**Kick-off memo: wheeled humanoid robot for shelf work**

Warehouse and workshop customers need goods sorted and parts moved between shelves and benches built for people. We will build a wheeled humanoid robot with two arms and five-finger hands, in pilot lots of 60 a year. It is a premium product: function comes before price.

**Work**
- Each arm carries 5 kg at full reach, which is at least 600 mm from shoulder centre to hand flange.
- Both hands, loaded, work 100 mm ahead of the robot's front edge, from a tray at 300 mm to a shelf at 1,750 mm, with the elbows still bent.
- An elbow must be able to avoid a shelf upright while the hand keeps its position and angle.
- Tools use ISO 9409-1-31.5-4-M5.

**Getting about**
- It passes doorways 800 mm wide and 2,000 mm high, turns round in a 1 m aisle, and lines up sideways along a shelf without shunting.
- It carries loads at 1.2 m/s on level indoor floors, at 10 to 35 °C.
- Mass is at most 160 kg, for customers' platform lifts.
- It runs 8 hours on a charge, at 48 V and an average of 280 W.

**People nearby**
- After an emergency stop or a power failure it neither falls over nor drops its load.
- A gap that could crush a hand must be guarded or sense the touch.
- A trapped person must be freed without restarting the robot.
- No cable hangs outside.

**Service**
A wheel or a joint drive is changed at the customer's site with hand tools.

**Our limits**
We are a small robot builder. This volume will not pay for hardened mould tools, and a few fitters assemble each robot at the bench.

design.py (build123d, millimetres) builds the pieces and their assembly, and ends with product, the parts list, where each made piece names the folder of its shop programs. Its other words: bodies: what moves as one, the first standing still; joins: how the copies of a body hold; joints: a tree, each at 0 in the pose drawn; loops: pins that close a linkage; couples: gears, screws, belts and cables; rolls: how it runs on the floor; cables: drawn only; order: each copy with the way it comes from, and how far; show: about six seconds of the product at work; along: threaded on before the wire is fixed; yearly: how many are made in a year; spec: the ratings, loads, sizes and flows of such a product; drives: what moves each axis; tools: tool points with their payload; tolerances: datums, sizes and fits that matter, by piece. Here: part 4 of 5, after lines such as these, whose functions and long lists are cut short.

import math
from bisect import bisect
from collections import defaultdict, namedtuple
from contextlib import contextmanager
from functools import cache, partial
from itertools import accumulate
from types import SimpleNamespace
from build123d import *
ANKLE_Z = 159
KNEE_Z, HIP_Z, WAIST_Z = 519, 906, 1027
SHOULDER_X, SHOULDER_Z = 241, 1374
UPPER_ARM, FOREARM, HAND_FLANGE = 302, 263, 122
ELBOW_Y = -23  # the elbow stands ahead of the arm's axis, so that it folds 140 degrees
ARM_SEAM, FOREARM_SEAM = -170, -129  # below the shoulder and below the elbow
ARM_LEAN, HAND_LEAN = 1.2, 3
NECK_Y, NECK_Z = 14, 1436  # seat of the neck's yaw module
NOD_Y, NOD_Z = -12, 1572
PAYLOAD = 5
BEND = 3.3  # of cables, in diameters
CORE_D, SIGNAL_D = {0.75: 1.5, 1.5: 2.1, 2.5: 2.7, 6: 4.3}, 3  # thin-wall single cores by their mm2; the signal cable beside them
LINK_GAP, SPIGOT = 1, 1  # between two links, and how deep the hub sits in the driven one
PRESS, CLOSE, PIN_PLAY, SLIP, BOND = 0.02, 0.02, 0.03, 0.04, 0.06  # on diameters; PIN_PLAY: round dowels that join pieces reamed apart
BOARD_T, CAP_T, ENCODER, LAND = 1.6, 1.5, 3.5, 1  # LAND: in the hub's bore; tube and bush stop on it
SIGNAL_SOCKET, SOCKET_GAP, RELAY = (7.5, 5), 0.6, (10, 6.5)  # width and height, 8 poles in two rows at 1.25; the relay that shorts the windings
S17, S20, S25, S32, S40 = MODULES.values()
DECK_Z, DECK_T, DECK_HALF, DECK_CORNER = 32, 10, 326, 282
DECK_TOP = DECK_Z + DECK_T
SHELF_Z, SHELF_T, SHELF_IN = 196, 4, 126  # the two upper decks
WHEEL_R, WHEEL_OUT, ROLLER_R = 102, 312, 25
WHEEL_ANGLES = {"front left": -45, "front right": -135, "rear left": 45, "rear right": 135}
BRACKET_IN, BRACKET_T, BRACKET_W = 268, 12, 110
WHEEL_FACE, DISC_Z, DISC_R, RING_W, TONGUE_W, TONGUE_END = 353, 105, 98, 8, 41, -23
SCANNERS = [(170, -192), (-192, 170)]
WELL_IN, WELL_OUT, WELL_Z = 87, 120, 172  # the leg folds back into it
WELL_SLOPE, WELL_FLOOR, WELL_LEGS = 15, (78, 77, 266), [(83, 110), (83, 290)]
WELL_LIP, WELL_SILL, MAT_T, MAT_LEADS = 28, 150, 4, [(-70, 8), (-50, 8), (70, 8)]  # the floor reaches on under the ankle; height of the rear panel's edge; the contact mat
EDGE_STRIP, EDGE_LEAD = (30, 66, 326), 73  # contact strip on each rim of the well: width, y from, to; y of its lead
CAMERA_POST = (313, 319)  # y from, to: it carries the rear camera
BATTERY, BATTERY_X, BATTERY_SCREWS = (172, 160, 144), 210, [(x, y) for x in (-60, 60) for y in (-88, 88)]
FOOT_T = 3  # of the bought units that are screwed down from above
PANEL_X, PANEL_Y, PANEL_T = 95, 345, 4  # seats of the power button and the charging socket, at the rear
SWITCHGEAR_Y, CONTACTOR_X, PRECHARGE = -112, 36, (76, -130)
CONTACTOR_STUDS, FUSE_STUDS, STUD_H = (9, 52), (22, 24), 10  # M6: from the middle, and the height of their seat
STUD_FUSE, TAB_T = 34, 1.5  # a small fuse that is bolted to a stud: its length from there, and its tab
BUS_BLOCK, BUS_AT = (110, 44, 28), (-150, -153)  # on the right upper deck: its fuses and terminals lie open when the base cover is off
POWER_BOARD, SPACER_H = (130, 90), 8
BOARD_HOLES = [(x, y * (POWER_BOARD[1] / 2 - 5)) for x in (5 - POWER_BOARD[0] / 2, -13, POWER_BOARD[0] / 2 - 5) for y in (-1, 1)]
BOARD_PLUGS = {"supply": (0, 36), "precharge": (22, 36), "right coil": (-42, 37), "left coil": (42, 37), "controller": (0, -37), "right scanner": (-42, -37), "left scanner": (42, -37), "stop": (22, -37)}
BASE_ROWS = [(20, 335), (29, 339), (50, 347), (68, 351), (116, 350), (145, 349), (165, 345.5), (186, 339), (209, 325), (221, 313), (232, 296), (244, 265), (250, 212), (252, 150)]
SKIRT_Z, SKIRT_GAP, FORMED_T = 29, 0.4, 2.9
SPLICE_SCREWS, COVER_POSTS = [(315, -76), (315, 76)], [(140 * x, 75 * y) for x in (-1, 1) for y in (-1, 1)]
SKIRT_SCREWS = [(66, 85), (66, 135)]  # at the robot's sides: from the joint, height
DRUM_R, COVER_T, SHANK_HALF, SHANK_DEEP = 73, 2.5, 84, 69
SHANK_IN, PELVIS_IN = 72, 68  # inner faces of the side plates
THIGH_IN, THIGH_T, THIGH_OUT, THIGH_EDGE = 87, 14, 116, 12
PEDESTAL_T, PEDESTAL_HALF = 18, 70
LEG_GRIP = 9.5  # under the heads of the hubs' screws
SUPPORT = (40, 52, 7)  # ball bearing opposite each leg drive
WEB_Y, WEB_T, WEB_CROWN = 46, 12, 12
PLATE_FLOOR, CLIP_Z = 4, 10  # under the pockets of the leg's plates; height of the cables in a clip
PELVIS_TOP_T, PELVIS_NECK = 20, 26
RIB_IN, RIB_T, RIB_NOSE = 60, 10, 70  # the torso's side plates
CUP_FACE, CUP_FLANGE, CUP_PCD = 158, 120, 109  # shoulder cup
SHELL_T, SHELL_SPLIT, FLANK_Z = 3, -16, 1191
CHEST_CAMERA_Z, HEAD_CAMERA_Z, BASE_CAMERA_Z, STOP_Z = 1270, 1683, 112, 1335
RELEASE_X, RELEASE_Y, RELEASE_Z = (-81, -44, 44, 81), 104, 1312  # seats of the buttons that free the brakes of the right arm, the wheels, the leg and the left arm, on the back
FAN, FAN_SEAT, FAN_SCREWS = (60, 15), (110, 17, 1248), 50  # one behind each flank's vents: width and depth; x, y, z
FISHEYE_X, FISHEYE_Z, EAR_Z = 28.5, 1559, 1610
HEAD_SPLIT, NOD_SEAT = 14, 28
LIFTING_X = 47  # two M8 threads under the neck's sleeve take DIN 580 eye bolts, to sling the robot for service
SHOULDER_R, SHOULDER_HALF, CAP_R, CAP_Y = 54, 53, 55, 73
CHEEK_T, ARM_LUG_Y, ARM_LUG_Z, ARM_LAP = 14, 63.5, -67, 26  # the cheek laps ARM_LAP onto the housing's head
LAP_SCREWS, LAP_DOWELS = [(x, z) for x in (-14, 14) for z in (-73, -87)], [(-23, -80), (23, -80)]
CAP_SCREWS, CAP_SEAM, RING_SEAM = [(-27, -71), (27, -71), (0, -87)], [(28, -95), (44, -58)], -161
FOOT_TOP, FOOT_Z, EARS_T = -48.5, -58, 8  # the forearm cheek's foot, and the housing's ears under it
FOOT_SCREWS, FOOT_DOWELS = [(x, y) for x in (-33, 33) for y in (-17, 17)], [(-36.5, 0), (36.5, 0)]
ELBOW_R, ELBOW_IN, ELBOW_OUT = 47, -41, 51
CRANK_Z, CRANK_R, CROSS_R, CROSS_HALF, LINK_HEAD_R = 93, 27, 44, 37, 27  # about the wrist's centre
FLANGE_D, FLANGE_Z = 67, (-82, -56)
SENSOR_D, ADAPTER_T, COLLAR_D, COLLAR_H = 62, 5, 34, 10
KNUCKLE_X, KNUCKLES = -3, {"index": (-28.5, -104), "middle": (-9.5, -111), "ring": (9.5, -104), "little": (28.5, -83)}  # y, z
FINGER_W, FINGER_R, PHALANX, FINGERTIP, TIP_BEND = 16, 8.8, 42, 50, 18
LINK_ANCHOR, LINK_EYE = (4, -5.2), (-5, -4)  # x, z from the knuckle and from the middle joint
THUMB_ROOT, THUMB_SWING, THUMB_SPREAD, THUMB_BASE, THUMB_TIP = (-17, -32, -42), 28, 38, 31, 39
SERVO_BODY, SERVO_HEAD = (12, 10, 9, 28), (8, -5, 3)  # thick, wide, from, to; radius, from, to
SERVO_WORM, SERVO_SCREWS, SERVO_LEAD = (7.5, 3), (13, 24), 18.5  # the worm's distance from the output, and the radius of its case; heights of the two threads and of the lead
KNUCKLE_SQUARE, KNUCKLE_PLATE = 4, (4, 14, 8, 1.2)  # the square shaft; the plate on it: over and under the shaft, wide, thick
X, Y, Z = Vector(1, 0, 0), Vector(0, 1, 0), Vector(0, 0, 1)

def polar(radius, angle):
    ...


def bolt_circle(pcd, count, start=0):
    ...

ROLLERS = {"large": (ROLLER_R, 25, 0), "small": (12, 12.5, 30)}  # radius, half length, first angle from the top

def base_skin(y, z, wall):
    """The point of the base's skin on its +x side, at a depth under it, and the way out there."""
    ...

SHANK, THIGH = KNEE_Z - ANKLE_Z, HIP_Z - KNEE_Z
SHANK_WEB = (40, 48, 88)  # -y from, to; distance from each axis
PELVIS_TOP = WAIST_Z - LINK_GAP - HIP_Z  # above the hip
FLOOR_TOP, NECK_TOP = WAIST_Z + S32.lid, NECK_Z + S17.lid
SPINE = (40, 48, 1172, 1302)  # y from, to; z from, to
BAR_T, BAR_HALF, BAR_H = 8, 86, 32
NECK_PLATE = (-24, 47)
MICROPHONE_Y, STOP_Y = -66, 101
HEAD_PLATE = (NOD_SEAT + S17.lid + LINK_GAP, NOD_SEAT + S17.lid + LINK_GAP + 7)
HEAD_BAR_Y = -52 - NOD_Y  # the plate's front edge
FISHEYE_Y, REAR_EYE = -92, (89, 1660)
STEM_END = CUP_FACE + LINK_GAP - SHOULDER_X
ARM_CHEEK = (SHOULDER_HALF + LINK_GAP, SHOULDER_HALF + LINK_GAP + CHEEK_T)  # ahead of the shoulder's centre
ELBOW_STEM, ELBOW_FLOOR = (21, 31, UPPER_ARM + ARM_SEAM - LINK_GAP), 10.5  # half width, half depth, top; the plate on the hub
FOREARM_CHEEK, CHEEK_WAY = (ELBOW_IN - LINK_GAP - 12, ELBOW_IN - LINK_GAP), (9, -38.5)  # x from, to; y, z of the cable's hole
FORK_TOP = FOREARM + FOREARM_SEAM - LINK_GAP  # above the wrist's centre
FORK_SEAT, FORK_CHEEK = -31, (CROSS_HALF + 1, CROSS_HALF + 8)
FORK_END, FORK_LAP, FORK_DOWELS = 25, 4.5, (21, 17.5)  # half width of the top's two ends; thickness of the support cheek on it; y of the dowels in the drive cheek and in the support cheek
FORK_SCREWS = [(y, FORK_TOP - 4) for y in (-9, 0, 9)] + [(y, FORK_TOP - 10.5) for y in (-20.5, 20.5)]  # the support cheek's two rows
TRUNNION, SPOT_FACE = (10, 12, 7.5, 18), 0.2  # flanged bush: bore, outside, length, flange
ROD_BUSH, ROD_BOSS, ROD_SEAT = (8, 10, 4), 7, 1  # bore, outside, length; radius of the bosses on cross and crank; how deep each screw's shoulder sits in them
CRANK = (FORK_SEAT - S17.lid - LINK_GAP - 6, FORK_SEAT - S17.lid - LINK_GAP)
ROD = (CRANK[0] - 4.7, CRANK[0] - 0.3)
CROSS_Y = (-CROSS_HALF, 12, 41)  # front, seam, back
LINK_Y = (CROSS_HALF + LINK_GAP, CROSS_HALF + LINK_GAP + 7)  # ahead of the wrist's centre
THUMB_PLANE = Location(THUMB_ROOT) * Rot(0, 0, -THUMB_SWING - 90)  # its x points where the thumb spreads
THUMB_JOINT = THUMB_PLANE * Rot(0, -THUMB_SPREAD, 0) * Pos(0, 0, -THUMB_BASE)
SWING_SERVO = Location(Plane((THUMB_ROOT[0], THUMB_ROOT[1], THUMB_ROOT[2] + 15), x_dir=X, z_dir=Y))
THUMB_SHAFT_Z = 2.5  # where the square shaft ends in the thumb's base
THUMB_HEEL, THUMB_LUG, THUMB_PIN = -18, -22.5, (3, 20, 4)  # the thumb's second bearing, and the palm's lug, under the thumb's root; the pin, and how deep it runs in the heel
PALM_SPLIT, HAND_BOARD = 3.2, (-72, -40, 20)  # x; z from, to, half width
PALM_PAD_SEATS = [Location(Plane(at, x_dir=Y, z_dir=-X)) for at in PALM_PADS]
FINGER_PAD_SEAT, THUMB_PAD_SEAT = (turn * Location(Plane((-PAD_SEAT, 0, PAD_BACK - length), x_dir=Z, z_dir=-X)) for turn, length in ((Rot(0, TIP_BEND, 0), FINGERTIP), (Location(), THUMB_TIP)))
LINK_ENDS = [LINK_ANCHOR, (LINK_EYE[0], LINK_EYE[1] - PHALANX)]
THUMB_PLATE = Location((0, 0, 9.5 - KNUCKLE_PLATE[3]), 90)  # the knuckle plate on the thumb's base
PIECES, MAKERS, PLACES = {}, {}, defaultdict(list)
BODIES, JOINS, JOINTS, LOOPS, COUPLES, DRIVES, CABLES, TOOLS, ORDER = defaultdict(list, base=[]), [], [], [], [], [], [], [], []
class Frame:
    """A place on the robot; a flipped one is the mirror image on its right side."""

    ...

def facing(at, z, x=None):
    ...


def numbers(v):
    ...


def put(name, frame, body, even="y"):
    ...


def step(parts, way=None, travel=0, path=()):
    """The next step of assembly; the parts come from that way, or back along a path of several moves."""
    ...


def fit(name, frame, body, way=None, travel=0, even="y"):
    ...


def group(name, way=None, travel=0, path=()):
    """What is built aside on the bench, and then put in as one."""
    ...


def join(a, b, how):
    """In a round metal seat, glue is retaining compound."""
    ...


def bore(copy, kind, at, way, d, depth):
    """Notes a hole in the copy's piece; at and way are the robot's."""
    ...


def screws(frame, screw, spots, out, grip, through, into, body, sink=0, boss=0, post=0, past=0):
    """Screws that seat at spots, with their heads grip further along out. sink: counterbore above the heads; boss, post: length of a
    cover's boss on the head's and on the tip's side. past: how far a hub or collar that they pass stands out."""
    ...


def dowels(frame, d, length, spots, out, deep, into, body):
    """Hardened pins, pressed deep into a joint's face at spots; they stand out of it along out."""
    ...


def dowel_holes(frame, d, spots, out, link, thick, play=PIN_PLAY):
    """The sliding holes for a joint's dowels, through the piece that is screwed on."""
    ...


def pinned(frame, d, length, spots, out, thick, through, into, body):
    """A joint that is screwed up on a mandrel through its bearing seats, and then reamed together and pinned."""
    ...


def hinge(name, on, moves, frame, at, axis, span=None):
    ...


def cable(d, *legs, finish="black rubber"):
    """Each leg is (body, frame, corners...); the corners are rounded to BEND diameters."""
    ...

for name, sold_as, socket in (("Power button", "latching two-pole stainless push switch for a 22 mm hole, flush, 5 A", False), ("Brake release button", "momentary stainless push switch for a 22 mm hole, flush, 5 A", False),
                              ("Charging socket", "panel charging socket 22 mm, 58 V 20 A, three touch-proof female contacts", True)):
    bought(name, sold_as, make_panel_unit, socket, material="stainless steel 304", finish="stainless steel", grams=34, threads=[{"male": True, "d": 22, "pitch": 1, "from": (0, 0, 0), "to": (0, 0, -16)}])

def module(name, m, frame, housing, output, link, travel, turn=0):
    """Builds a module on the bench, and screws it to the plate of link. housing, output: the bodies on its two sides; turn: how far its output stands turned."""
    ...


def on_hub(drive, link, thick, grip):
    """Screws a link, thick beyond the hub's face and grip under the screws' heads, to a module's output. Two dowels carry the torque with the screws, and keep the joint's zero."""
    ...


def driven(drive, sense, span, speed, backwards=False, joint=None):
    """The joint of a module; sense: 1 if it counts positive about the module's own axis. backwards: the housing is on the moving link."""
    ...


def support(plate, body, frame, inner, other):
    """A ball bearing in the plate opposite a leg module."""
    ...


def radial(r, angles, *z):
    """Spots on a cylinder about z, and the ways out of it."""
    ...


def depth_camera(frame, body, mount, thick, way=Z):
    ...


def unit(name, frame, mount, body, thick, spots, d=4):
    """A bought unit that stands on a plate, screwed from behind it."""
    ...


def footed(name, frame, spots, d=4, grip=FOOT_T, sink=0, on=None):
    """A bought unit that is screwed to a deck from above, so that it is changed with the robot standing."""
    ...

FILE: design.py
def terminals(frame, x, seat, fuse=None, turn=0):
    """The nuts on a unit's two studs; a fuse for a thin lead goes on the one at +x."""
    place = frame * Pos(x, 0, seat) * Rot(0, 0, turn)
    if fuse:
        fit(fuse, place, "base", Z, 15)
    for side in (-1, 1):
        fit("Terminal nut", frame * Pos(side * x, 0, seat + TAB_T * bool(fuse and side > 0)), "base", Z, 15)
    return place


def panel_unit(name, frame, body, *nut_path):
    fit(name, frame, body, Z, 60)
    step(put("Panel nut", frame, body), path=nut_path)


WORLD = Frame()
ANKLE, KNEE, HIP = (WORLD * Pos(0, 0, z) for z in (ANKLE_Z, KNEE_Z, HIP_Z))
HALF_TURN, COVER_SCREW = Rot(0, 0, 180), ("ISO7380", 3, 6)
SHANK_CLIP = ANKLE * facing((PLATE_FLOOR - SHANK_IN - S40.lid, 0, SHANK / 2), X, Y)
THIGH_CLIP = KNEE * facing((-THIGH_IN - PLATE_FLOOR, 0, THIGH / 2), -X, -Y)
DRIVE = {}

# ---------------------------------------------------------------- chassis
deck = fit("Lower deck", WORLD, "base")
brackets, ROLLING = {}, []
for corner, angle in WHEEL_ANGLES.items():
    axle, wheel = WORLD * Rot(0, 0, angle) * Pos(0, 0, WHEEL_R), corner + " wheel"
    with group(wheel + " drive", Z, 200):
        brackets[corner] = bracket = fit("Wheel bracket", axle, "base")
        case, shaft = step([put("Wheel gearmotor", axle, "base"), put("Wheel gearmotor shaft", axle, wheel)], axle.way(-X), 70)
        bore(bracket, "seat", axle.point(BRACKET_IN, 0, 0), axle.way(X), 56 + SLIP, BRACKET_T)
        screws(axle, ("ISO4762", 6, 16), [(BRACKET_IN, *p) for p in bolt_circle(78, 4, 45)], X, 5.8, bracket, case, "base", sink=BRACKET_T - 5.8)
        join(fit("Wheel key", axle, wheel, Z, 10), shaft, "press")  # a transition fit, N9
        rim = axle * facing((WHEEL_OUT, 0, 0), X, Z)
        parts = [put("Omni wheel hub", rim, wheel)]
        parts += [put(f"Omni wheel {kind} roller", rim * Rot(0, 0, 60 * k + first) * facing((WHEEL_R - r, 0, 0), Y), wheel) for kind, (r, _, first) in ROLLERS.items() for k in range(6)]
        step(parts, axle.way(X), 50)
        washer = fit("Wheel washer", rim * Pos(0, 0, 16), wheel, Z, 10)
        screws(rim, ("ISO4762", 8, 20), [(0, 0, 15)], Z, 3.5, [], shaft, wheel)
    screws(axle, ("ISO10642", 6, 20), [(BRACKET_IN + BRACKET_T / 2, y, DECK_TOP - WHEEL_R) for y in (-42, 0, 42)], -Z, DECK_T, deck, bracket, "base")
    hinge(wheel, "base", wheel, axle, (WHEEL_OUT, 0, 0), X)
    DRIVES.append({"joint": wheel, "by": [case, shaft], "rated": 20, "peak": 45, "speed": 600, "brake": True})
    ROLLING.append([wheel, *parts])

ON_DECK = WORLD * Pos(0, 0, DECK_TOP)
footed("Motion controller", ON_DECK * Pos(0, -280), [(-70, 0), (70, 0)])
unit("Braking resistor", ON_DECK * Pos(0, 200), deck, "base", DECK_T, [(-50, 0), (50, 0)])
MAIN_FUSE, CONTACTORS = ON_DECK * Pos(0, SWITCHGEAR_Y) * Rot(0, 0, 90), [ON_DECK * Pos(CONTACTOR_X * x, SWITCHGEAR_Y) * Rot(0, 0, 90) for x in (-1, 1)]
footed("Main fuse", MAIN_FUSE, [(-10, 0), (10, 0)], sink=FUSE_STUDS[1] - FOOT_T)
footed("Precharge resistor", ON_DECK * Pos(*PRECHARGE) * Rot(0, 0, 90), [(-30, 0), (30, 0)], 3)
for frame in CONTACTORS:
    footed("Contactor", frame, [(-24, 0), (24, 0)])
LOGIC_FUSE = terminals(MAIN_FUSE, *FUSE_STUDS, "Logic fuse", 65)
terminals(CONTACTORS[0], *CONTACTOR_STUDS)
PRECHARGE_FUSE = terminals(CONTACTORS[1], *CONTACTOR_STUDS, "Precharge fuse", -90)
BOARD = ON_DECK * Pos(0, -192, SPACER_H)
step([put("Spacer", BOARD * Pos(*p, -SPACER_H), "base") for p in BOARD_HOLES], Z, 20)
fit("Power board", BOARD, "base", Z, 20)
screws(BOARD, ("ISO4762", 3, 16), [(*p, -SPACER_H) for p in BOARD_HOLES], Z, SPACER_H + BOARD_T, [], deck, "base")
dock = fit("Docking contacts", WORLD * Pos(0, 258, DECK_Z - 3), "base", -Z, 10)
screws(WORLD, ("ISO7380", 4, 8), [(x, 258, DECK_Z) for x in (-38, 38)], -Z, 1, dock, deck, "base", sink=2)
bore(deck, "round", Vector(0, 258, DECK_TOP), -Z, 14, DECK_T)

# ---------------------------------------------------------------- shank, with the ankle and knee modules
pedestal = fit("Ankle drive pedestal", ANKLE, "base", Z, 20)


def pedestal_foot(copy, x):
    along = lambda *places: [(x * (THIGH_IN + PEDESTAL_T / 2), y, DECK_TOP) for y in places]
    screws(WORLD, ("ISO7380", 10, 25), along(-57, -19, 19, 57), -Z, DECK_T, deck, copy, "base")
    pinned(WORLD, 8, 20, along(-38, 38), -Z, DECK_T, deck, copy, "base")


pedestal_foot(pedestal, 1)
with group("shank", -X, 20):
    plate = fit("Shank drive plate", ANKLE, "shank")
    DRIVE["ankle"] = module("ankle", S40, ANKLE * facing((SHANK_IN, 0, 0), X, Z), "shank", "base", plate, 30)
    DRIVE["knee"] = module("knee", S40, KNEE * facing((SHANK_IN, 0, 0), X, -Z), "shank", "thigh", plate, 30)
    webs = [fit("Shank web", ANKLE * turn, "shank", -Y, 40) for turn in (Location(), HALF_TURN)]
    with group("shank support", -X, 30):
        other = fit("Shank support plate", ANKLE, "shank")
        join(fit("Cable clip", SHANK_CLIP, "shank", Z, 30), other, "glue")
    for copy, x in ((plate, 1), (other, -1)):
        for web, y in zip(webs, (-1, 1)):
            along = lambda *places: [(x * SHANK_IN, y * (SHANK_WEB[0] + SHANK_WEB[1]) / 2, SHANK / 2 + z) for z in places]
            screws(ANKLE, ("ISO4762", 5, 16), along(-78, 0, 78), X * x, 6.8, copy, web, "shank", sink=5.2)
            pinned(ANKLE, 4, 16, along(-40, 40), X * x, S40.lid, copy, web, "shank")
    stubs = [support(other, "shank", frame, SHANK_IN, body) for frame, body in ((ANKLE, "base"), (KNEE, "thigh"))]
    for turn, sides in ((Location(), (plate, other)), (HALF_TURN, (other, plate))):
        panel = fit("Shank panel", ANKLE * turn, "shank", -Y, 30)
        for copy, x in zip(sides, (1, -1)):
            screws(ANKLE * turn, ("TAPPING", 3.5, 16), [(x * SHANK_IN, -58, z) for z in (SHANK_WEB[2] + 12, SHANK - SHANK_WEB[2] - 12)], X * x, 8, copy, panel, "shank", sink=4)
    for frame, sides in ((KNEE, (plate, other)), (KNEE * HALF_TURN, (other, plate)), (ANKLE * Rot(0, 180, 0), (other, plate)), (ANKLE * Rot(180, 0, 0), (plate, other))):
        hood, out = fit("Shank hood", frame, "shank", -Y, 80), Vector(0, *polar(1, 102))
        for copy, x in zip(sides, (1, -1)):
            screws(frame, COVER_SCREW, [tuple(out * (DRUM_R - COVER_T) + X * x * (SHANK_IN + S40.lid / 2))], out, 1.4, hood, copy, "shank", sink=2)
on_hub(DRIVE["ankle"], pedestal, THIGH_IN + PEDESTAL_T - SHANK_IN - S40.z_out, LEG_GRIP)
pedestal = fit("Ankle support pedestal", ANKLE, "base", -X, 25)
join(stubs[0], pedestal, "glue")
pedestal_foot(pedestal, -1)
stub_way = lambda copy, frame, outer, inner: bore(copy, "round", frame.point(-outer, 0, 0), X, 30, outer - inner - S40.lid + SUPPORT[2])
stub_way(pedestal, ANKLE, THIGH_IN + PEDESTAL_T, SHANK_IN)
driven(DRIVE["ankle"], -1, (0, 75), 30, backwards=True)
driven(DRIVE["knee"], 1, (0, 150), 60)

# ---------------------------------------------------------------- the rest of the base
for turn in (Location(), HALF_TURN):
    footed("Battery", ON_DECK * turn * Pos(BATTERY_X, 0), BATTERY_SCREWS, 6)
sides = {}
for x, turn in ((1, Location()), (-1, HALF_TURN)):
    sides[x] = fit("Skirt bracket", WORLD * turn, "base", Z, 20)
    screws(WORLD * turn, ("TAPPING", 3.5, 19), [(*p, DECK_TOP) for p in SPLICE_SCREWS], -Z, DECK_T, deck, sides[x], "base")
for half, turn in (("front", Location()), ("rear", HALF_TURN)):
    skirts = {}
    with group(half + " skirt", (WORLD * turn).way(-Y), 360):
        for flip in (False, True):
            axle = Frame(turn * Rot(0, 0, -45), flip)
            with group(f"{half} skirt corner {1 + flip}", axle.way(X), 30):
                skirts[flip] = fit("Skirt", axle, "base")
                for name in ("Wheel cover", "Wheel ring", "Wheel ring end"):
                    join(fit(name, axle * facing((WHEEL_FACE + 1, 0, 0), X, Y), "base", Z, 10, even="z"), skirts[flip], "glue")
        splice = fit("Skirt splice", WORLD * turn * Rot(0, 0, -90), "base", -X, 20)
    for flip, skirt in skirts.items():
        join(splice, skirt, "glue")
        spots, ways = zip(*(base_skin(-y, z, FORMED_T) for y, z in SKIRT_SCREWS))
        screws(Frame(turn, flip), ("TAPPING", 3.5, 13), spots, list(ways), FORMED_T + 0.02, skirt, sides[round(Frame(turn, flip).way(X).X)], "base")
cheeks = []
for side in (WORLD, Frame(flip=True)):
    cheeks.append(fit("Well cheek", side, "base", Z, 200))
    screws(side, ("TAPPING", 3.5, 19), [(*p, DECK_TOP) for p in WELL_LEGS], -Z, DECK_T, deck, cheeks[-1], "base")
    join(fit("Contact strip", side * Pos(WELL_IN + EDGE_STRIP[0] / 2, 0, WELL_Z), "base", Z, 20, even="x"), cheeks[-1], "glue")
with group("rear panel", Z, 220):
    post = fit("Rear panel", WORLD, "base")
    depth_camera(WORLD * facing((0, CAMERA_POST[1], BASE_CAMERA_Z), Y, X), "base", post, CAMERA_POST[1] - CAMERA_POST[0], -Y)
    bore(post, "round", Vector(0, CAMERA_POST[1], BASE_CAMERA_Z), -Y, 14, 7)
screws(WORLD, ("TAPPING", 3.5, 19), [(45 * x, CAMERA_POST[0] - 10, DECK_TOP) for x in (-1, 1)], -Z, DECK_T, deck, post, "base")
for name, x in (("Power button", -PANEL_X), ("Charging socket", PANEL_X)):
    panel_unit(name, WORLD * facing((x, PANEL_Y, BASE_CAMERA_Z), Y, X), "base", Y * -35, X * -x / 2, Z * 200)
WELL = WORLD * Pos(0, *WELL_FLOOR[:2]) * Rot(WELL_SLOPE, 0, 0)
with group("well floor", path=[Z * 10, WELL.way(Y) * WELL_LIP, Z * 180]):
    well = fit("Well floor", WELL, "base")
    join(fit("Contact mat", WELL, "base", Z, 10), well, "glue")
for cheek in cheeks:
    join(well, cheek, "glue")
shelves = {}
for x, turn, corners, spot in ((1, Location(), ("front left", "rear left"), SCANNERS[0]), (-1, HALF_TURN, ("rear right", "front right"), SCANNERS[1])):
    with group(f"upper deck {corners[0].split()[1]}", Z, 60):
        shelves[x] = fit("Upper deck", WORLD * turn, "base")
        seat = WORLD * Pos(*spot, SHELF_Z + SHELF_T) * Rot(0, 0, WHEEL_ANGLES[corners[0]])
        scanner, _ = step([put("Laser scanner", seat, "base"), put("Laser scanner window", seat, "base")], Z, 20)
        screws(seat, ("ISO4762", 3, 10), [(-14, -21, 0), (-14, 21, 0), (4, -25 * x, 0)], -Z, SHELF_T, shelves[x], scanner, "base")
        bore(shelves[x], "round", Vector(181 * x, -181 * x, SHELF_Z + SHELF_T), -Z, 20, SHELF_T)
    for corner in corners:
        screws(WORLD * Rot(0, 0, WHEEL_ANGLES[corner]), ("ISO7380", 6, 16), [(BRACKET_IN + BRACKET_T / 2, y, SHELF_Z) for y in (-47, 47)], Z, SHELF_T, shelves[x], brackets[corner], "base")
BUS = WORLD * Pos(*BUS_AT, SHELF_Z + SHELF_T) * Rot(0, 0, 90)
footed("Bus block", BUS, [(x * (BUS_BLOCK[0] / 2 + 6), 0) for x in (-1, 1)], on=shelves[-1])
with group("base cover", path=[Z * 215, Y * -450]):
    cover = fit("Base cover", WORLD, "base")
    posts = [fit("Cover post", WORLD * Pos(*p), "base", -Z, 20) for p in COVER_POSTS]
    for part in posts + [fit("Scanner collar", WORLD * facing(p, Z, p), "base", Z, 30) for p in SCANNERS]:
        join(part, cover, "glue")
for post, (x, y) in zip(posts, COVER_POSTS):
    bore(cover, "round", Vector(x, y, BASE_ROWS[-1][0] + 1), -Z, 9, 5)
    screws(WORLD, ("ISO7380", 4, 10), [(x, y, SHELF_Z + SHELF_T)], Z, 5, post, shelves[1 if x > 0 else -1], "base", sink=45, past=3)


# ---------------------------------------------------------------- hand
def servo(frame, body, output, turn=0):
    return [put("Finger servo", frame, body), put("Finger servo output", frame * Rot(0, turn, 0), output)]


def servo_screw(frame, case, mount, body, sink):
    screws(frame, ("ISO4762", 2, 5), [(-SERVO_BODY[0] / 2, 0, z) for z in SERVO_SCREWS], -X, 1.8, mount, case, body, sink=sink)


def cross_pin(name, frame, at, start, body, held):
    join(step(put(name, frame * facing((at[0], start, at[1]), Y), body), frame.way(-Y), 20), held, "glue")


def knuckle(frame, body, bone):
    """The square shaft through a servo's output, and a plate on each of its ends, bonded into the finger's cheeks."""
    shaft = fit("Knuckle shaft", frame * facing((0, -FINGER_W / 2, 0), Y, X), body, -Z, 20)
    for y in (-1, 1):
        plate = fit("Knuckle plate", frame * facing((0, y * (FINGER_W / 2 - KNUCKLE_PLATE[3]), 0), Y * y, X * -y), body, Z, 5)
        join(plate, bone, "glue"), join(plate, shaft, "glue")


def finger_drive(name, on, frame, axis, span, by):
    hinge(name, on, name, frame, (0, 0, 0), axis, span)
    DRIVES.append({"joint": name, "by": by, "rated": 0.6, "peak": 1.2, "speed": 120})  # no brake: the self-locking worm holds it


def grip_pad(frame, on, body):
    join(fit("Grip pad", frame, body, Z, 6), on, "glue")

def hand(side, frame, body):
    """The right hand's fingers are the left's, so their links lie on the same side of each."""
    same = lambda f: Frame(f.location())
    palm = fit("Palm", frame, body)
    for seat in PALM_PAD_SEATS:
        grip_pad(frame * seat, palm, body)
    swing, thumb, bend = f"{side} thumb swing", same(frame * THUMB_JOINT), f"{side} thumb"
    by = step(servo(same(frame * SWING_SERVO), body, swing, THUMB_SWING), frame.way(X), 40)
    servo_screw(frame * SWING_SERVO, by[0], palm, body, 4)
    with group(bend, (frame * THUMB_PLANE).way(X), 30):
        base = fit("Thumb base", frame * THUMB_PLANE, swing)
        plate = fit("Knuckle plate", frame * THUMB_PLANE * THUMB_PLATE, swing, Z, 5, even="x")
        join(plate, base, "glue")
        case, hub = step(servo(thumb, swing, bend), thumb.way(-Z), 30)
        servo_screw(thumb, case, base, swing, 7)
        tip = fit("Thumb tip", thumb, bend, -Z, 20)
        knuckle(thumb, bend, tip)
        grip_pad(thumb * THUMB_PAD_SEAT, tip, bend)
    shaft = fit("Knuckle shaft", frame * THUMB_PLANE * Pos(0, 0, THUMB_SHAFT_Z), swing, Z, 25)
    join(shaft, base, "glue"), join(shaft, by[1], "glue")
    join(fit("Thumb pin", frame * THUMB_PLANE * Pos(0, 0, THUMB_HEEL + THUMB_PIN[2] - THUMB_PIN[1]), body, -Z, 21), palm, "glue")
    finger_drive(swing, body, frame * Pos(*THUMB_ROOT), -Z, (-THUMB_SWING, 90 - THUMB_SWING), by)
    finger_drive(bend, swing, thumb, Y, (-20, 45), [case, hub])
    for finger, (y, z) in KNUCKLES.items():
        name, root = f"{side} {finger}", same(frame * Pos(KNUCKLE_X, y, z))
        with group(name, frame.way(X), 30):
            case, hub = step(servo(root, body, name))
            link = fit("Finger link", root, name + " link", Y, 10)
            for x, h in LINK_ENDS:
                bore(link, "pilot", root.point(x, SERVO_HEAD[2] + 1.4, h), root.way(-Y), 2.1, 2)
            tip = fit("Fingertip", root * Pos(0, 0, -PHALANX), name + " tip", -Y, 20)
            cross_pin("Link pin", root, LINK_ENDS[1], -3.2, name + " tip", tip)
            bone = fit("Finger phalanx", root, name, X, 25)
            knuckle(root, name, bone)
            cross_pin("Finger pin", root, (0, -PHALANX), -FINGER_W / 2, name, bone)
            grip_pad(root * Pos(0, 0, -PHALANX) * FINGER_PAD_SEAT, tip, name + " tip")
        servo_screw(root, case, palm, body, 10)
        finger_drive(name, body, root, Y, (0, 80), [case, hub])
        hinge(name + " tip", name, name + " tip", root, (0, 0, -PHALANX), Y)
        hinge(name + " link", body, name + " link", root, (LINK_ANCHOR[0], SERVO_HEAD[2] + 1, LINK_ANCHOR[1]), Y)
        LOOPS.append({"between": [name + " link", name + " tip"], "at": numbers(root.point(LINK_ENDS[1][0], SERVO_HEAD[2] + 1, LINK_ENDS[1][1])), "axis": numbers(root.way(Y))})
    join(fit("Hand controller", frame * facing((-4, 0, HAND_BOARD[1] - 12), X, Y), body, Z, 15), palm, "glue")  # by adhesive tape, so that it can be changed
    back = fit("Hand back", frame, body, X, 40)
    screws(frame, ("TAPPING", 2.2, 9.5), [(PALM_SPLIT, y, z) for y, z in ((-27, -56), (27, -42), (26, -24))], X, 3, back, palm, body, sink=25, boss=30)
    TOOLS.append({"on": palm, "at": numbers(frame.point(-20, 0, -65)), "payload_kg": PAYLOAD})
    return palm


# ---------------------------------------------------------------- arm, from its shoulder cup to the hand
def arm(side, rib):
    shoulder = Frame(Pos(SHOULDER_X, 0, SHOULDER_Z), side == "right")
    upper = shoulder * Rot(0, -ARM_LEAN, 0)
    elbow = upper * Pos(0, 0, -UPPER_ARM)
    wrist = elbow * Pos(0, 0, -FOREARM)
    link = wrist * Rot(0, HAND_LEAN, 0)
    B = SimpleNamespace(**{k: f"{side} {v}" for k, v in dict(shoulder="shoulder", upper="upper arm", elbow="elbow link", fore="forearm", fork="wrist fork", crank="crank", rod="push rod", cross="wrist cross", hand="hand").items()})

    def drive(name, *args, turn=0):
        DRIVE[f"{side} {name}"] = module(f"{side} {name}", *args, turn)
        return DRIVE[f"{side} {name}"]

    seat = shoulder * facing((STEM_END - LINK_GAP - S25.lid, 0, 0), X, -Z)
    with group(side + " shoulder cup", shoulder.way(X), 40):
        cup = fit("Shoulder cup", seat, "torso")
        a1 = drive("shoulder pitch", S25, seat, "torso", B.shoulder, cup, 110, turn=90)
    screws(seat, ("ISO4762", 5, 16), [(*p, RIB_IN + RIB_T - CUP_FACE + S25.lid) for p in bolt_circle(CUP_PCD, 6, 30)], Z, 8, cup, rib, "torso")
    housing = fit("Shoulder housing", shoulder, B.shoulder, X, 15, even="z")
    bore(housing, "round", shoulder.point(S25.barrel / 2 + 3, 0, 0), shoulder.way(-X), 38, 8)  # for the driver
    on_hub(a1, housing, 8, 8)
    a2 = drive("shoulder roll", S25, shoulder * facing((0, S25.lid - SHOULDER_HALF, 0), -Y, -X), B.shoulder, B.upper, housing, 110, turn=ARM_LEAN - 90)
    for name, y in (("front", -1), ("rear", 1)):
        cover = fit("Shoulder cover " + name, shoulder, B.shoulder, Y * y, 70, even="z")
        screws(shoulder * facing((0, 0, 0), Y, X), COVER_SCREW, *radial(S25.barrel / 2 + 3, (-60, 60), 14 * y), 3, cover, housing, B.shoulder, sink=4, boss=6)

    with group(B.upper, upper.way(-Y), 15):
        housing = fit("Arm housing", upper, B.upper, even="x")
        a3 = drive("arm twist", S20, upper * facing((0, 0, ARM_SEAM + S20.lid), -Z, -Y), B.upper, B.elbow, housing, 120)
        lap = lambda spots: [(x, -ARM_CHEEK[0], z) for x, z in spots]
        dowels(upper, 5, 16, lap(LAP_DOWELS), -Y, 8, housing, B.upper)
        cheek = fit("Arm cheek", upper, B.upper, -Y, 15, even="x")
        dowel_holes(upper, 5, lap(LAP_DOWELS), -Y, cheek, CHEEK_T)
        screws(upper, ("ISO4762", 6, 20), lap(LAP_SCREWS), -Y, 7.8, cheek, housing, B.upper, sink=CHEEK_T - 7.8)
    on_hub(a2, cheek, CHEEK_T - SPIGOT, 8)
    cover = fit("Arm cover front", upper, B.upper, -Y, 80, even="x")
    screws(upper, ("ISO7380", 3, 6), [(x, -ARM_CHEEK[1], z) for x, z in CAP_SCREWS], -Y, 1.6, cover, cheek, B.upper, sink=6, boss=8)
    rear = upper * HALF_TURN
    with group(B.upper + " rear", upper.way(Y), 130):
        cover = fit("Arm cover rear", rear, B.upper, even="x")
        join(fit("Arm lid", upper, B.upper, -Y, 60, even="x"), cover, "glue")
    screws(rear, ("ISO7380", 3, 8), [(x, -ARM_LUG_Y, z) for x, z in CAP_SCREWS[:2]], -Y, 3, cover, housing, B.upper, sink=10, boss=12)
    screws(rear, ("ISO7380", 3, 16), [(0, -S20.barrel / 2 - 3, CAP_SCREWS[2][1])], -Y, 13, cover, housing, B.upper, sink=20, boss=34)

    housing = fit("Elbow housing", elbow, B.elbow, -Z, 15)
    bore(housing, "sink", elbow.point(0, 0, -S20.barrel / 2 - 3), elbow.way(Z), 29, 92)  # for the driver
    on_hub(a3, housing, ELBOW_FLOOR - SPIGOT, ELBOW_FLOOR - SPIGOT)
    a4 = drive("elbow", S20, elbow * facing((ELBOW_IN + S20.lid, ELBOW_Y, 0), -X, (0, *polar(1, 210))), B.elbow, B.fore, housing, 100, turn=80)
    for name, x, rows in (("inner", -1, (-1, 1)), ("outer", 1, (1,))):
        cover = fit("Elbow cover " + name, elbow, B.elbow, X * x, 60)
        screws(elbow, ("ISO7380", 3, 8), [(x * ELBOW_STEM[0], y * 26.5, z) for y in rows for z in (59, 101)], X * x, 3, cover, housing, B.elbow, sink=20, boss=22)

    with group(B.fore, elbow.way(-X), 15):
        housing = fit("Forearm housing", elbow, B.fore)
        a5 = drive("forearm twist", S17, elbow * facing((0, 0, FOREARM_SEAM + S17.lid), -Z, (*polar(1, 120), 0)), B.fore, B.fork, housing, 90, turn=-60)
        foot = lambda spots: [(*at, FOOT_Z) for at in spots]
        dowels(elbow, 4, 10, foot(FOOT_DOWELS), Z, 5, housing, B.fore)
        cheek = fit("Forearm cheek", elbow, B.fore, Z, 15)
        bore(cheek, "round", elbow.point(0, 0, FOOT_Z), elbow.way(Z), S17.shell + 1.5, FOOT_TOP - FOOT_Z)
        bore(cheek, "clear", elbow.point(FOREARM_CHEEK[0], *CHEEK_WAY), elbow.way(X), 10, FOREARM_CHEEK[1] - FOREARM_CHEEK[0] + 0.3)
        for at in foot(FOOT_DOWELS):
            bore(cheek, "ream", elbow.point(*at), elbow.way(Z), 4 + PIN_PLAY, 6)
        screws(elbow, ("ISO4762", 5, 12), foot(FOOT_SCREWS), Z, 4.5, cheek, housing, B.fore, sink=FOOT_TOP - FOOT_Z - 4.5)
    on_hub(a4, cheek, FOREARM_CHEEK[1] - FOREARM_CHEEK[0] - SPIGOT, 5.5)
    for name, x in (("inner", -1), ("outer", 1)):
        cover = fit("Forearm cover " + name, elbow, B.fore, X * x, 80)
        screws(elbow, ("ISO7380", 3, 5), *radial(S17.barrel / 2 + 3, (90 - 90 * x,), -80, -110), 2, cover, housing, B.fore, sink=10, boss=12)
        if x < 0:
            screws(elbow, COVER_SCREW, [(FOREARM_CHEEK[0], -18, -47)], -X, 2, cover, cheek, B.fore, sink=10, boss=12)

    with group(B.fork, wrist.way(-Z), 15):
        top = fit("Fork top", wrist, B.fork)
        spots = [(FORK_SEAT - S17.lid / 2, y * FORK_DOWELS[0], FORK_TOP - 8) for y in (-1, 1)]
        with group(B.fork + " drive", wrist.way(-Z), 10):
            inner = fit("Fork drive cheek", wrist, B.fork)
            dowels(wrist, 3, 8, spots, Z, 4, inner, B.fork)
        dowel_holes(wrist, 3, spots, Z, top, 8)
        screws(wrist, ("ISO4762", 3, 10), [(FORK_SEAT - S17.lid / 2, y, FORK_TOP - 8) for y in (-14.5, -7, 7, 14.5)], Z, 4.8, top, inner, B.fork, sink=3.2)
    on_hub(a5, top, 7, 3)
    a6 = drive("wrist pitch", S17, wrist * facing((FORK_SEAT, 0, CRANK_Z), -X, (0, *polar(1, 60))), B.fork, B.crank, inner, 90, turn=60)
    crank = fit("Wrist crank", wrist * Pos(0, 0, CRANK_Z), B.crank, -X, 10, even="z")
    on_hub(a6, crank, 5, 5)

    def trunnion(cheek, x):
        face = wrist * facing((x * (FORK_CHEEK[0] + SPOT_FACE), 0, 0), X * x)
        bore(cheek, "round", face.point(0, 0, -SPOT_FACE), face.way(Z), TRUNNION[3] + 1, SPOT_FACE)
        bore(cheek, "seat", face.point(0, 0, 0), face.way(Z), TRUNNION[1], FORK_CHEEK[1] - FORK_CHEEK[0] - SPOT_FACE)
        join(fit("Trunnion bush", face * Rot(180, 0, 0), B.fork, Z, 10), cheek, "press")

    trunnion(inner, -1)
    with group(B.cross, wrist.way(X), 15):
        cross = fit("Wrist cross", wrist, B.cross, even="z")
        for x in (-1, 1):
            bore(cross, "ream", wrist.point(x * CROSS_HALF, 0, 0), wrist.way(X * -x), TRUNNION[0] - 0.03, 7.5)
            join(fit("Trunnion pin", wrist * facing((x * (CROSS_HALF - 6), 0, 0), X * x), B.cross, Z, 10), cross, "press")
        a7 = drive("wrist roll", S17, wrist * facing((0, S17.lid - CROSS_HALF, 0), -Y, X), B.cross, B.hand, cross, 80, turn=90 - HAND_LEAN)
        cap = fit("Cross cap", wrist, B.cross, Y, 40, even="x")
        screws(wrist, ("TAPPING", 2.9, 19), [(x, CROSS_Y[1], z) for x in (-32.3, 32.3) for z in (-15, 15)], -Y, 12, cross, cap, B.cross, sink=CROSS_Y[1] - CROSS_Y[0] - 12, post=28)
    with group(B.fork + " support", wrist.way(X), 15):
        outer = fit("Fork support cheek", wrist, B.fork)
        trunnion(outer, 1)
    screws(wrist, ("ISO7380", 4, 12), [(FORK_CHEEK[0], *at) for at in FORK_SCREWS], X, FORK_LAP, outer, top, B.fork)
    pinned(wrist, 4, 10, [(FORK_CHEEK[0], y * FORK_DOWELS[1], FORK_TOP - 4) for y in (-1, 1)], X, FORK_LAP, outer, top, B.fork)
    with group(B.rod, wrist.way(-X), 15):
        bar = fit("Push rod", wrist * Pos(0, -CRANK_R, 0), B.rod)
        for z in (0, CRANK_Z):
            bore(bar, "ream", wrist.point(ROD[0], -CRANK_R, z), wrist.way(X), ROD_BUSH[1], ROD[1] - ROD[0] + 0.5)
            join(fit("Rod bush", wrist * facing(((sum(ROD) - ROD_BUSH[2]) / 2, -CRANK_R, z), -X), B.rod, Z, 8), bar, "press")

    def rod_end(z, into, body):
        pivot = wrist * facing((CRANK[0], -CRANK_R, z), -X)
        bore(into, "sink", pivot.point(0, 0, 0), pivot.way(-Z), ROD_BUSH[0], ROD_SEAT)
        bore(into, "tap", pivot.point(0, 0, -ROD_SEAT), pivot.way(-Z), 6, 7)
        fit("Shoulder screw", pivot * Pos(0, 0, -ROD_SEAT), body, Z, 25)

    rod_end(CRANK_Z, crank, B.crank)
    for name, y in (("front", -1), ("rear", 1)):
        cover = fit("Fork cover " + name, wrist, B.fork, Y * y, 50)
        screws(wrist, ("ISO7380", 3, 8), *radial(33.5, (90 * y - 35, 90 * y, 90 * y + 35), FORK_TOP - 9), 3, cover, top, B.fork, sink=16, boss=16)
    rod_end(0, cross, B.cross)

    plate = fit("Wrist link", link, B.hand, -Y, 10, even="x")
    on_hub(a7, plate, 6, 3)
    flange = fit("Tool flange", link, B.hand, -Z, 30, even="x")
    screws(link, ("ISO4762", 4, 10), [(x, -LINK_Y[0], z) for x in (-7, 7) for z in (-63, -75)], -Y, 2.8, plate, flange, B.hand, sink=4.2)
    cover = fit("Link cover front", link, B.hand, -Y, 15, even="x")
    screws(link, ("ISO7380", 2.5, 6), [(0, -LINK_Y[1], -54)], -Y, 2, cover, plate, B.hand, sink=2)
    cover = fit("Link cover rear", link, B.hand, Y, 15, even="x")
    screws(link, ("ISO7380", 3, 12), [(x, CROSS_Y[2] + 1, -73) for x in (-5.5, 5.5)], Y, 7.5, cover, flange, B.hand, sink=4, boss=10)
    face = link * Pos(0, 0, FLANGE_Z[0])
    bore(flange, "seat", face.point(0, 0, 0), face.way(Z), 20, 11)
    bore(flange, "ream", face.point(0, -15.75, 0), face.way(Z), 5 - PRESS, 7.5)
    join(fit("Flange pin", face * Pos(0, -15.75, -5), B.hand, -Z, 10), flange, "press")
    sensor = fit("Force sensor", link, B.hand, -Z, 10, even="x")
    bore(sensor, "clear", face.point(0, -15.75, 0), face.way(-Z), 5.03, 6)
    screws(face, ("ISO4762", 5, 16), [(*p, 0) for p in bolt_circle(31.5, 4, 45)], -Z, 8.5, sensor, flange, B.hand, sink=HAND_FLANGE - ADAPTER_T + FLANGE_Z[0] - 8.5)
    collar = link * Pos(0, 0, -HAND_FLANGE)
    adapter = fit("Hand adapter", collar, B.hand, -Z, 10)
    screws(collar, ("ISO7380", 3, 8), [(*p, ADAPTER_T) for p in bolt_circle(50, 4, 45)], -Z, 3, adapter, sensor, B.hand, sink=2, past=COLLAR_H + 4)
    with group(B.hand, collar.way(-Z), 20):
        palm = hand(side, collar, B.hand)
    screws(collar, ("TAPPING", 2.2, 9.5), *radial(13, (-115, -65, 65, 115), -COLLAR_H / 2), COLLAR_D / 2 - 12.97, adapter, palm, B.hand)

    for module_, sense, span, speed in ((a1, -1, (-170, 170), 120), (a2, 1, (-20 - ARM_LEAN, 150 - ARM_LEAN), 120), (a3, 1, (-170, 170), 150), (a4, 1, (0, 140), 150), (a5, 1, (-170, 170), 180),
                                        (a7, 1, (HAND_LEAN - 90, HAND_LEAN + 90), 180)):
        driven(module_, sense, span, speed)
    hinge(a6.name, B.fork, B.cross, wrist, (0, 0, 0), -X, (-45, 45))
    driven(a6, 1, None, 180, joint=B.crank)  # crank and cross form a parallelogram, so the drive is listed at the wrist's pitch, 1 to 1
    hinge(B.rod, B.crank, B.rod, wrist, (sum(ROD) / 2, -CRANK_R, CRANK_Z), -X)
    LOOPS.append({"between": [B.rod, B.cross], "at": numbers(wrist.point(sum(ROD) / 2, -CRANK_R, 0)), "axis": numbers(wrist.way(X))})
    return SimpleNamespace(bodies=B, shoulder=shoulder, upper=upper, elbow=elbow, wrist=wrist, link=link, collar=collar)


# ---------------------------------------------------------------- thigh, pelvis and torso frame
thigh = fit("Thigh drive plate", KNEE, "thigh", X, 20)
on_hub(DRIVE["knee"], thigh, THIGH_IN + THIGH_T - SHANK_IN - S40.z_out, LEG_GRIP)
with group("torso frame", -X, 20):
    floor = fit("Torso floor", WORLD, "torso")
    DRIVE["waist yaw"] = module("waist yaw", S32, WORLD * facing((0, 0, FLOOR_TOP), -Z, -Y), "torso", "pelvis", floor, 30)
    ribs = {}
    for x, turn in ((1, Location()), (-1, HALF_TURN)):
        ribs[x] = fit("Torso side", WORLD * turn, "torso", X, 20)
        screws(WORLD * turn, ("ISO4762", 6, 16), [(RIB_IN + RIB_T / 2, y, FLOOR_TOP) for y in (-24, 0, 24)], -Z, 3.8, floor, ribs[x], "torso", sink=6.2)
    with group("pelvis", -Z, 20):
        top = fit("Pelvis top", HIP, "pelvis")
        cheek = fit("Pelvis drive cheek", HIP, "pelvis", -Z, 10)
        screws(HIP, ("ISO4762", 6, 20), [(PELVIS_IN + S40.lid / 2, y, PELVIS_TOP - PELVIS_TOP_T) for y in (-19.5, -6.5, 6.5, 19.5)], Z, 11, top, cheek, "pelvis", sink=PELVIS_TOP_T - 11)
    on_hub(DRIVE["waist yaw"], top, PELVIS_TOP_T - SPIGOT, 7.5)
    DRIVE["hip"] = module("hip", S40, HIP * facing((PELVIS_IN, 0, 0), X, Z), "pelvis", "thigh", cheek, 160)
    other = fit("Pelvis support cheek", HIP, "pelvis", -X, 20)
    along = lambda *places: [(-PELVIS_IN, y, PELVIS_TOP - PELVIS_TOP_T / 2) for y in places]
    screws(HIP, ("ISO4762", 6, 16), along(-18, 18), -X, 5.8, other, top, "pelvis", sink=6.2)
    pinned(HIP, 5, 16, along(-6.5, 6.5), -X, S40.lid, other, top, "pelvis")
    stubs[0] = support(other, "pelvis", HIP, PELVIS_IN, "thigh")
    for turn, sides in ((Location(), (cheek, other)), (HALF_TURN, (other, cheek))):
        drum, out = fit("Hip drum", HIP * turn, "pelvis", -Y, 90), Vector(0, *polar(1, -102))
        for copy, x in zip(sides, (1, -1)):
            screws(HIP * turn, COVER_SCREW, [tuple(out * (DRUM_R - COVER_T) + X * x * (PELVIS_IN + S40.lid / 2))], out, 1.4, drum, copy, "pelvis", sink=2)
        cover = fit("Pelvis cover", HIP * turn, "pelvis", -Y, 100)
        for copy, x in zip(sides, (1, -1)):
            screws(HIP * turn, ("ISO7380", 3, 8), [(x * (PELVIS_IN + S40.lid), -13, 93)], X * x, 3.5, cover, copy, "pelvis", sink=10, boss=12)
on_hub(DRIVE["hip"], thigh, THIGH_IN + THIGH_T - PELVIS_IN - S40.z_out, LEG_GRIP)
with group("thigh web", Y, 60):
    web = fit("Thigh web", KNEE, "thigh")
    fairing = fit("Web fairing", KNEE, "thigh", -Y, 20)
    screws(KNEE, ("TAPPING", 2.9, 9.5), [(x, WEB_Y, z) for x in (-58, 58) for z in (120, 218)], Y, 3.5, web, fairing, "thigh", sink=WEB_T - 3.5, post=12)
other = fit("Thigh support plate", KNEE, "thigh", -X, 30)
join(fit("Cable clip", THIGH_CLIP, "thigh", Z, 20), other, "glue")
for frame, inner, ring in ((HIP, PELVIS_IN, stubs[0]), (KNEE, SHANK_IN, stubs[1])):
    join(ring, other, "glue")
    stub_way(other, frame, THIGH_IN + THIGH_T, inner)
for copy, x, turn in ((thigh, 1, Location()), (other, -1, HALF_TURN)):
    along = lambda *places: [(x * THIGH_IN, WEB_Y + WEB_T / 2, z) for z in places]
    screws(KNEE, ("ISO4762", 6, 20), along(95, 144, 193, 242), X * x, 7.8, copy, web, "thigh", sink=6.2)
    pinned(KNEE, 6, 16, along(119.5, 217.5), X * x, THIGH_T, copy, web, "thigh")
    cover = fit("Thigh cover", KNEE * turn, "thigh", X, 30)
    for y in (-1, 1):
        screws(KNEE, ("ISO7380", 3, 8), [(x * (THIGH_IN + 7), y * (DRUM_R - 3.2), z) for z in (49, 193.5, 338)], Y * y, 1.6, cover, copy, "thigh", sink=1.6)
driven(DRIVE["hip"], 1, (-80, 115), 45, backwards=True)
driven(DRIVE["waist yaw"], -1, (-155, 155), 90, backwards=True)

spines, spine_z = {}, (SPINE[2] + SPINE[3]) / 2
for y, turn in ((1, Location()), (-1, HALF_TURN)):
    with group("computer" if y > 0 else "junction", Y * y, 120):
        spines[y] = fit("Spine plate", WORLD * turn, "torso")
        if y > 0:
            unit("Computer", WORLD * facing((0, SPINE[0], spine_z), -Y, X), spines[y], "torso", SPINE[1] - SPINE[0], [(a, b) for a in (-40, 40) for b in (-40, 40)])
        else:
            unit("Torso junction", WORLD * facing((0, -SPINE[1], SPINE[2]), -Y, X), spines[y], "torso", SPINE[1] - SPINE[0], [(a, spine_z - 40 - SPINE[2]) for a in (-40, 40)])
    for x in (-1, 1):
        screws(WORLD, ("ISO4762", 5, 12), [(x * RIB_IN, y * (SPINE[0] + SPINE[1]) / 2, z) for z in (spine_z - 50, spine_z, spine_z + 50)], X * x, 4.8, ribs[x], spines[y], "torso", sink=5.2)

# ---------------------------------------------------------------- neck and head
NOD = WORLD * Pos(0, NOD_Y, NOD_Z)
with group("neck", Z, 80):
    neck_plate = fit("Neck plate", WORLD, "torso")
    DRIVE["neck yaw"] = module("neck yaw", S17, WORLD * facing((0, NECK_Y, NECK_Z), Z, -Y), "torso", "neck", neck_plate, 30)
    post = fit("Neck post", NOD, "neck", Z, 10)
    bore(post, "sink", NOD.point(0, NECK_Y - NOD_Y, 31), -Z, 24, 117)  # for the driver
    on_hub(DRIVE["neck yaw"], post, 5, 5)
    DRIVE["neck pitch"] = module("neck pitch", S17, NOD * facing((NOD_SEAT, 0, 0), X, (0, *polar(1, -60))), "neck", "head", post, 80)
    plate = fit("Head plate", NOD, "head", X, 10)
    on_hub(DRIVE["neck pitch"], plate, 6, 3)
    bar, z = fit("Head bar", NOD, "head", -Y, 10), HEAD_CAMERA_Z - NOD_Z
    screws(NOD, ("ISO4762", 3, 10), [(sum(HEAD_PLATE) / 2, HEAD_BAR_Y, z + dz) for dz in (-26, -10, 6)], -Y, 3.8, bar, plate, "head", sink=3.2)
    depth_camera(NOD * facing((0, HEAD_BAR_Y - 7, z), -Y, X), "head", bar, 7)
    unit("Camera hub", NOD * facing((0, HEAD_BAR_Y, z - 32), Y, X), bar, "head", 7, [(-18, -6), (18, -6)], 2.5)
for x in (-1, 1):
    bore(neck_plate, "tap", Vector(x * LIFTING_X, NECK_Y, NECK_TOP), -Z, 8, S17.lid)
    screws(WORLD, ("ISO7380", 5, 16), [(x * (RIB_IN + RIB_T / 2), y, NECK_Z) for y in (-14, 14)], Z, S17.lid, neck_plate, ribs[x], "torso")
for name, y, edge in (("front", -1, NECK_PLATE[0]), ("rear", 1, NECK_PLATE[1])):
    sleeve = fit("Neck sleeve " + name, WORLD, "torso", Y * y, 70)
    screws(WORLD, ("ISO7380", 3, 8), [(x, edge, NECK_Z + S17.lid / 2) for x in (-38, 38)], Y * y, 2.5, sleeve, neck_plate, "torso", sink=25, boss=25)


def fisheye(shell, at, way):
    join(fit("Fisheye camera", WORLD * facing(at, way), "head", Z, 30), shell, "glue")


with group("face", -Y, 120):
    face = fit("Face shell", WORLD, "head")
    for x in (-1, 1):
        fisheye(face, (x * FISHEYE_X, FISHEYE_Y, FISHEYE_Z), -Y)
        join(fit("Ear button", WORLD * facing((x * 76.5, 0, EAR_Z), X * x), "head", Z, 15), face, "glue")
screws(NOD, ("TAPPING", 2.9, 16), [(x, HEAD_BAR_Y - 7, z - 25) for x in (-28, 28)], Y, 7, bar, face, "head", post=40)
with group("back of head", Y, 90):
    rear = fit("Rear head shell", WORLD, "head")
    fisheye(rear, (0, *REAR_EYE), Y)
screws(WORLD, ("TAPPING", 2.9, 13), [(x * a, HEAD_SPLIT, b) for x in (-1, 1) for a, b in ((73, 1665), (71.5, 1604))], Y, 5, rear, face, "head", sink=60, boss=60, post=14)
driven(DRIVE["neck yaw"], 1, (-90, 90), 120)
driven(DRIVE["neck pitch"], 1, (-30, 45), 120)

# ---------------------------------------------------------------- arms and torso shells
ARMS = {side: arm(side, ribs[x]) for side, x in (("left", 1), ("right", -1))}


def camera_bar(turn):
    frame = WORLD * turn * Pos(0, 0, CHEST_CAMERA_Z)
    with group("camera bar " + str(len(PLACES["Camera bar"]) + 1), frame.way(-Y), 20):
        bar = fit("Camera bar", frame, "torso")
        depth_camera(frame * facing((0, -RIB_NOSE - BAR_T, 0), -Y, X), "torso", bar, BAR_T)
    for x in (-1, 1):
        screws(frame, ("ISO4762", 4, 16), [(x * (RIB_IN + RIB_T / 2), -RIB_NOSE, z) for z in (-8, 8)], -Y, BAR_T, bar, ribs[round(frame.way(X * x).X)], "torso")
    return bar


bar = camera_bar(Location())
with group("chest", -Y, 110):
    belly = fit("Belly shell", WORLD, "torso")
    join(fit("Light strip", WORLD, "torso", -Y, 20), belly, "glue")
    chest = fit("Chest shell", WORLD, "torso", Z, 30)
    join(chest, belly, "glue")
    join(fit("Microphone array", WORLD * facing((0, MICROPHONE_Y, 1407.5), Y, X), "torso", Z, 20), chest, "glue")  # by adhesive tape
screws(WORLD, ("TAPPING", 3.5, 16), [(x, -RIB_NOSE - BAR_T, CHEST_CAMERA_Z + z) for x in (-79, 79) for z in (-8, 8)], Y, BAR_T, bar, belly, "torso", post=30)
camera_bar(HALF_TURN)
with group("back", Y, 130):
    back = fit("Back shell", WORLD, "torso")
    for x in (-1, 1):
        seat = WORLD * facing((x * FAN_SEAT[0], *FAN_SEAT[1:]), X * -x, Y)
        fan = fit("Fan", seat, "torso", Z, 30)
        screws(seat, ("TAPPING", 3.5, 22), [(a * FAN_SCREWS / 2, b * FAN_SCREWS / 2, 0) for a in (-1, 1) for b in (-1, 1)], Z, FAN[1], fan, back, "torso", post=9.5)
    join(fit("Yoke shell", WORLD, "torso", Z, 30), back, "glue")
    panel_unit("Stop button", WORLD * facing((0, STOP_Y, STOP_Z), Y), "torso", Y * -50)
    for x in RELEASE_X:
        panel_unit("Brake release button", WORLD * facing((x, RELEASE_Y, RELEASE_Z), Y), "torso", Y * -50)
screws(WORLD, ("ISO7380", 4, 10), [(x * a, SPINE[1], b) for x in (-1, 1) for a, b in ((22, 1295), (46, 1213))], Y, 4, back, spines[1], "torso", sink=62, boss=66)
waist = fit("Waist shell", WORLD, "torso", Y, 120)
screws(WORLD, ("ISO7380", 4, 10), [(x, SPINE[1], 1181) for x in (-22, 22)], Y, 4, waist, spines[1], "torso", sink=55, boss=58)
screws(WORLD, ("TAPPING", 2.9, 13), [(x, SHELL_SPLIT, 1075) for x in (-82.5, 82.5)], Y, 5, waist, belly, "torso", sink=75, boss=70, post=14)


# ---------------------------------------------------------------- cables
RED, RETURN, BLUE = "#b3231b rubber", "black rubber", "#2a4f9b rubber"  # plus, minus, data

PLUS, MINUS, SIGNALS, ROUND = range(4)  # the three leads of a loom; a round cable that holds all three


def port(body, frame, at, way, out):
    """From a terminal to the first corner."""
    return body, frame, at, *[Vector(at) + way * out] * bool(out)


def plug(name, side, face, out, lead=ROUND):
    """From a face of the two sockets on one side of a module's drive."""
    drive, m = DRIVE[name], DRIVE[name].m
    y = side * (m.power_y - m.socket[1] / 4, m.power_y + m.socket[1] / 4, m.signal_y, 3 * m.socket[1] / 4)[lead]
    high = SIGNAL_SOCKET[1] if lead == SIGNALS else m.socket[2]
    middle = high / 2 + 0.5 * (lead == ROUND)
    x, z, way = {"outer": (m.plug_to, middle, X), "inner": (m.plug_from, middle, -X), "top": ((m.plug_from + m.plug_to) / 2, high, -Z)}[face]
    return port(drive.housing, drive.frame, (x, y, m.z_back - z), way, out)


def shaft(name, side, d, out, lead, aside=0):
    """A lead that loops from its socket into the hollow shaft, and runs straight through it to out beyond the hub. The poles lie inside the signal cable's loop."""
    drive = DRIVE[name]
    loop = plug(name, side, "top", BEND * d + 5 * (lead == SIGNALS), lead)
    along = Vector(drive.m.plug_from + drive.m.plug_to, 2 * side * drive.m.signal_y).normalized()
    a, b = ((1.4, -d / 2 - 0.1), (1.4, d / 2 + 0.1), (-0.55 * d, 0))[lead]
    x, y, _ = along * a + Z.cross(along) * side * (b + aside)
    return (*loop, (x, y, loop[-1].Z)), (drive.output, drive.frame, (x, y, drive.m.z_out + out))


def flat_shaft(name, side, bends, out, lead):
    """The same where a cover lies close behind the drive: from the sockets' inner face, by the corners given."""
    drive = DRIVE[name]
    return (*plug(name, side, "inner", 0, lead), *bends[lead]), (drive.output, drive.frame, (*bends[lead][-1][:2], drive.m.z_out + out))


def loom(d, start, end, body, frame, *ways):
    """Both poles as single cores of diameter d, and the signal cable. Each way is its length at the start, its corners, and its length at the end."""
    for lead, (first, *corners, last) in enumerate(ways):
        cable((d, d, SIGNAL_D)[lead], *start(first, lead), (body, frame, *corners), into(end(last, lead)), finish=(RED, RETURN, BLUE)[lead])


def into(leg):
    return *leg[:2], *leg[:1:-1]


def on(body, *corners):
    return body, WORLD, *corners


def socket(at, way, out, body="base"):
    return port(body, WORLD, at, way, out)


def board(name, out, x=0):
    return port("base", BOARD * Pos(x, 0), (*BOARD_PLUGS[name], BOARD_T), Z, out)


# the base
CONTROLLER_Z = DECK_TOP + 48
pack = lambda x, dx, out, y=-1: socket((x * (BATTERY_X - 65 + dx), 20 * y, DECK_TOP + BATTERY[2] + 4), Y * y, out)
panel = lambda x, dx, dz, out: socket((x * PANEL_X + dx, PANEL_Y - 30, BASE_CAMERA_Z + dz), -Y, out)
bus = lambda k, row, out: port("base", BUS, (12 * k, -BUS_BLOCK[1] / 2, 7 + 14 * row), -Y, out)
fuse = lambda side, out, y=0: port("base", MAIN_FUSE, (side * FUSE_STUDS[0], y, FUSE_STUDS[1] + STUD_H), Z, out)
pole = lambda k, side, out: port("base", CONTACTORS[k], (side * CONTACTOR_STUDS[0], 0, CONTACTOR_STUDS[1] + STUD_H), Z, out)
tap = lambda frame, out: port("base", frame, (STUD_FUSE, 0, 7), X, out)
resistor = lambda y, out: socket((PRECHARGE[0], PRECHARGE[1] + 20 * y, DECK_TOP + 16), Z, out)
controller = lambda x, z, out: socket((x, -252, CONTROLLER_Z - z), Y, out)
wheel = lambda corner, y, z, out: port("base", WORLD * Rot(0, 0, WHEEL_ANGLES[corner]), (BRACKET_IN - 80, y, WHEEL_R + z), -X, out)
scanner = lambda x, y, out: socket((181 * x, y - 181 * x, SHELF_Z + SHELF_T), -Z, out)
mat = lambda k, out: port("base", WELL, (*MAT_LEADS[k], 0), -Z, out)
cable(7, pack(1, -6, 58), into(fuse(1, 133, -3.5)), finish=RED)
cable(7, pack(-1, -6, 57), into(fuse(1, 133, 3.5)), finish=RED)
cable(7, pack(1, 6, 101), on("base", (105, -130, 185), (40, -129, 222)), into(bus(2, 1, 0)))
cable(7, pack(-1, 6, 150), on("base", (-115, -226, 178), (-59, -228, 180)), into(bus(-4, 1, 69)))
cable(7, fuse(-1, 34), on("base", (-10, -180, 163)), into(pole(0, -1, 62)), finish=RED)
cable(7, pole(0, 1, 26), into(pole(1, 1, 26)), finish=RED)
cable(7, pole(1, -1, 62), on("base", (-10, -142, 220)), into(bus(1, 1, 50)), finish=RED)
cable(CORE_D[2.5], tap(LOGIC_FUSE, 15), on("base", (-66, -99, 120)), into(bus(-1, 0, 47)), finish=RED)
cable(3.5, bus(-3, 1, 100), into(board("supply", 60)), finish=RED)
cable(CORE_D[0.75], tap(PRECHARGE_FUSE, 10), into(resistor(1, 15)), finish=RED)
cable(CORE_D[0.75], resistor(-1, 20), into(board("precharge", 26, 2)), finish=RED)
cable(CORE_D[0.75], board("precharge", 70, -2), into(bus(-2, 1, 110)), finish=RED)
for side, x in (("left", 1), ("right", -1)):
    cable(2.5, board(side + " coil", 8), into(socket((x * (CONTACTOR_X + 6), SWITCHGEAR_Y - 18, DECK_TOP + 26), -Y, 7)))
    cable(4, socket((x * 55, -268, CONTROLLER_Z), Z, 24), into(wheel("front " + side, -20 * x, 15, 23)), finish=BLUE)
    cable(4, wheel("front " + side, 20 * x, -12, 22), on("base", (x * 115, -70, 49), (x * 115, 70, 49)), into(wheel("rear " + side, -20 * x, -12, 22)), finish=BLUE)
    cable(2, socket((x * (WELL_IN + EDGE_STRIP[0] / 2), EDGE_LEAD, WELL_Z), -Z, 90), on("base", (x * 95, 80, 60)), into(mat(1 + x, 20)))
cable(6, bus(1, 0, 26), into(wheel("front right", 0, -30, 34)))
cable(6, bus(-1, 1, 195), into(wheel("front left", 0, -30, 40)))
cable(6, bus(2, 0, 38), on("base", (-95, -110, 94), (-113, -67, 64)), into(wheel("rear right", 0, -30, 26)))
cable(6, bus(0, 1, 185), on("base", (113, -82, 72)), into(wheel("rear left", 0, -30, 27)))
cable(5, bus(0, 0, 54), on("base", (-65, -128, 51), (-66, -70, 50)), into(socket((5, 178, DECK_TOP + 12), -Y, 90)))
cable(4, socket((-20, -268, CONTROLLER_Z), Z, 70), into(bus(-3, 0, 60)), finish=BLUE)
cable(4, board("controller", 10), into(controller(0, 13, 6)))
cable(2.5, board("stop", 5.5), into(controller(22, 13, 7.5)))
cable(3, board("left scanner", 100), on("base", (130, -200, 165)), into(scanner(1, 3, 30)))
cable(3, board("right scanner", 78), on("base", (-81, -151, 122), (-120, -71, 121), (-114, 99, 136)), into(scanner(-1, -3, 35)))
cable(4, socket((40, -268, CONTROLLER_Z), Z, 60), on("base", (130, -208, 160)), into(scanner(1, -3, 36)), finish=BLUE)
cable(4, socket((-40, -268, CONTROLLER_Z), Z, 25), on("base", (-87, -142, 112), (-118, -72, 112), (-114, 105, 128), (-135, 150, 165)), into(scanner(-1, 3, 25)), finish=BLUE)
cable(5, socket((0, 258, DECK_Z), Z, 40), on("base", (60, 240, 78), (100, 250, 98)), into(panel(1, 3, -5, 36)), finish=RED)
cable(5, panel(1, 5, 4, 50), on("base", (102, 200, 154), (118, 125, 158)), into(pack(1, 6, 70, 1)), finish=RED)
cable(5, panel(1, -2, 1, 48), on("base", (30, 263, 106), (-91, 245, 99), (-101, 185, 140), (-123, 125, 162)), into(pack(-1, 6, 66, 1)), finish=RED)
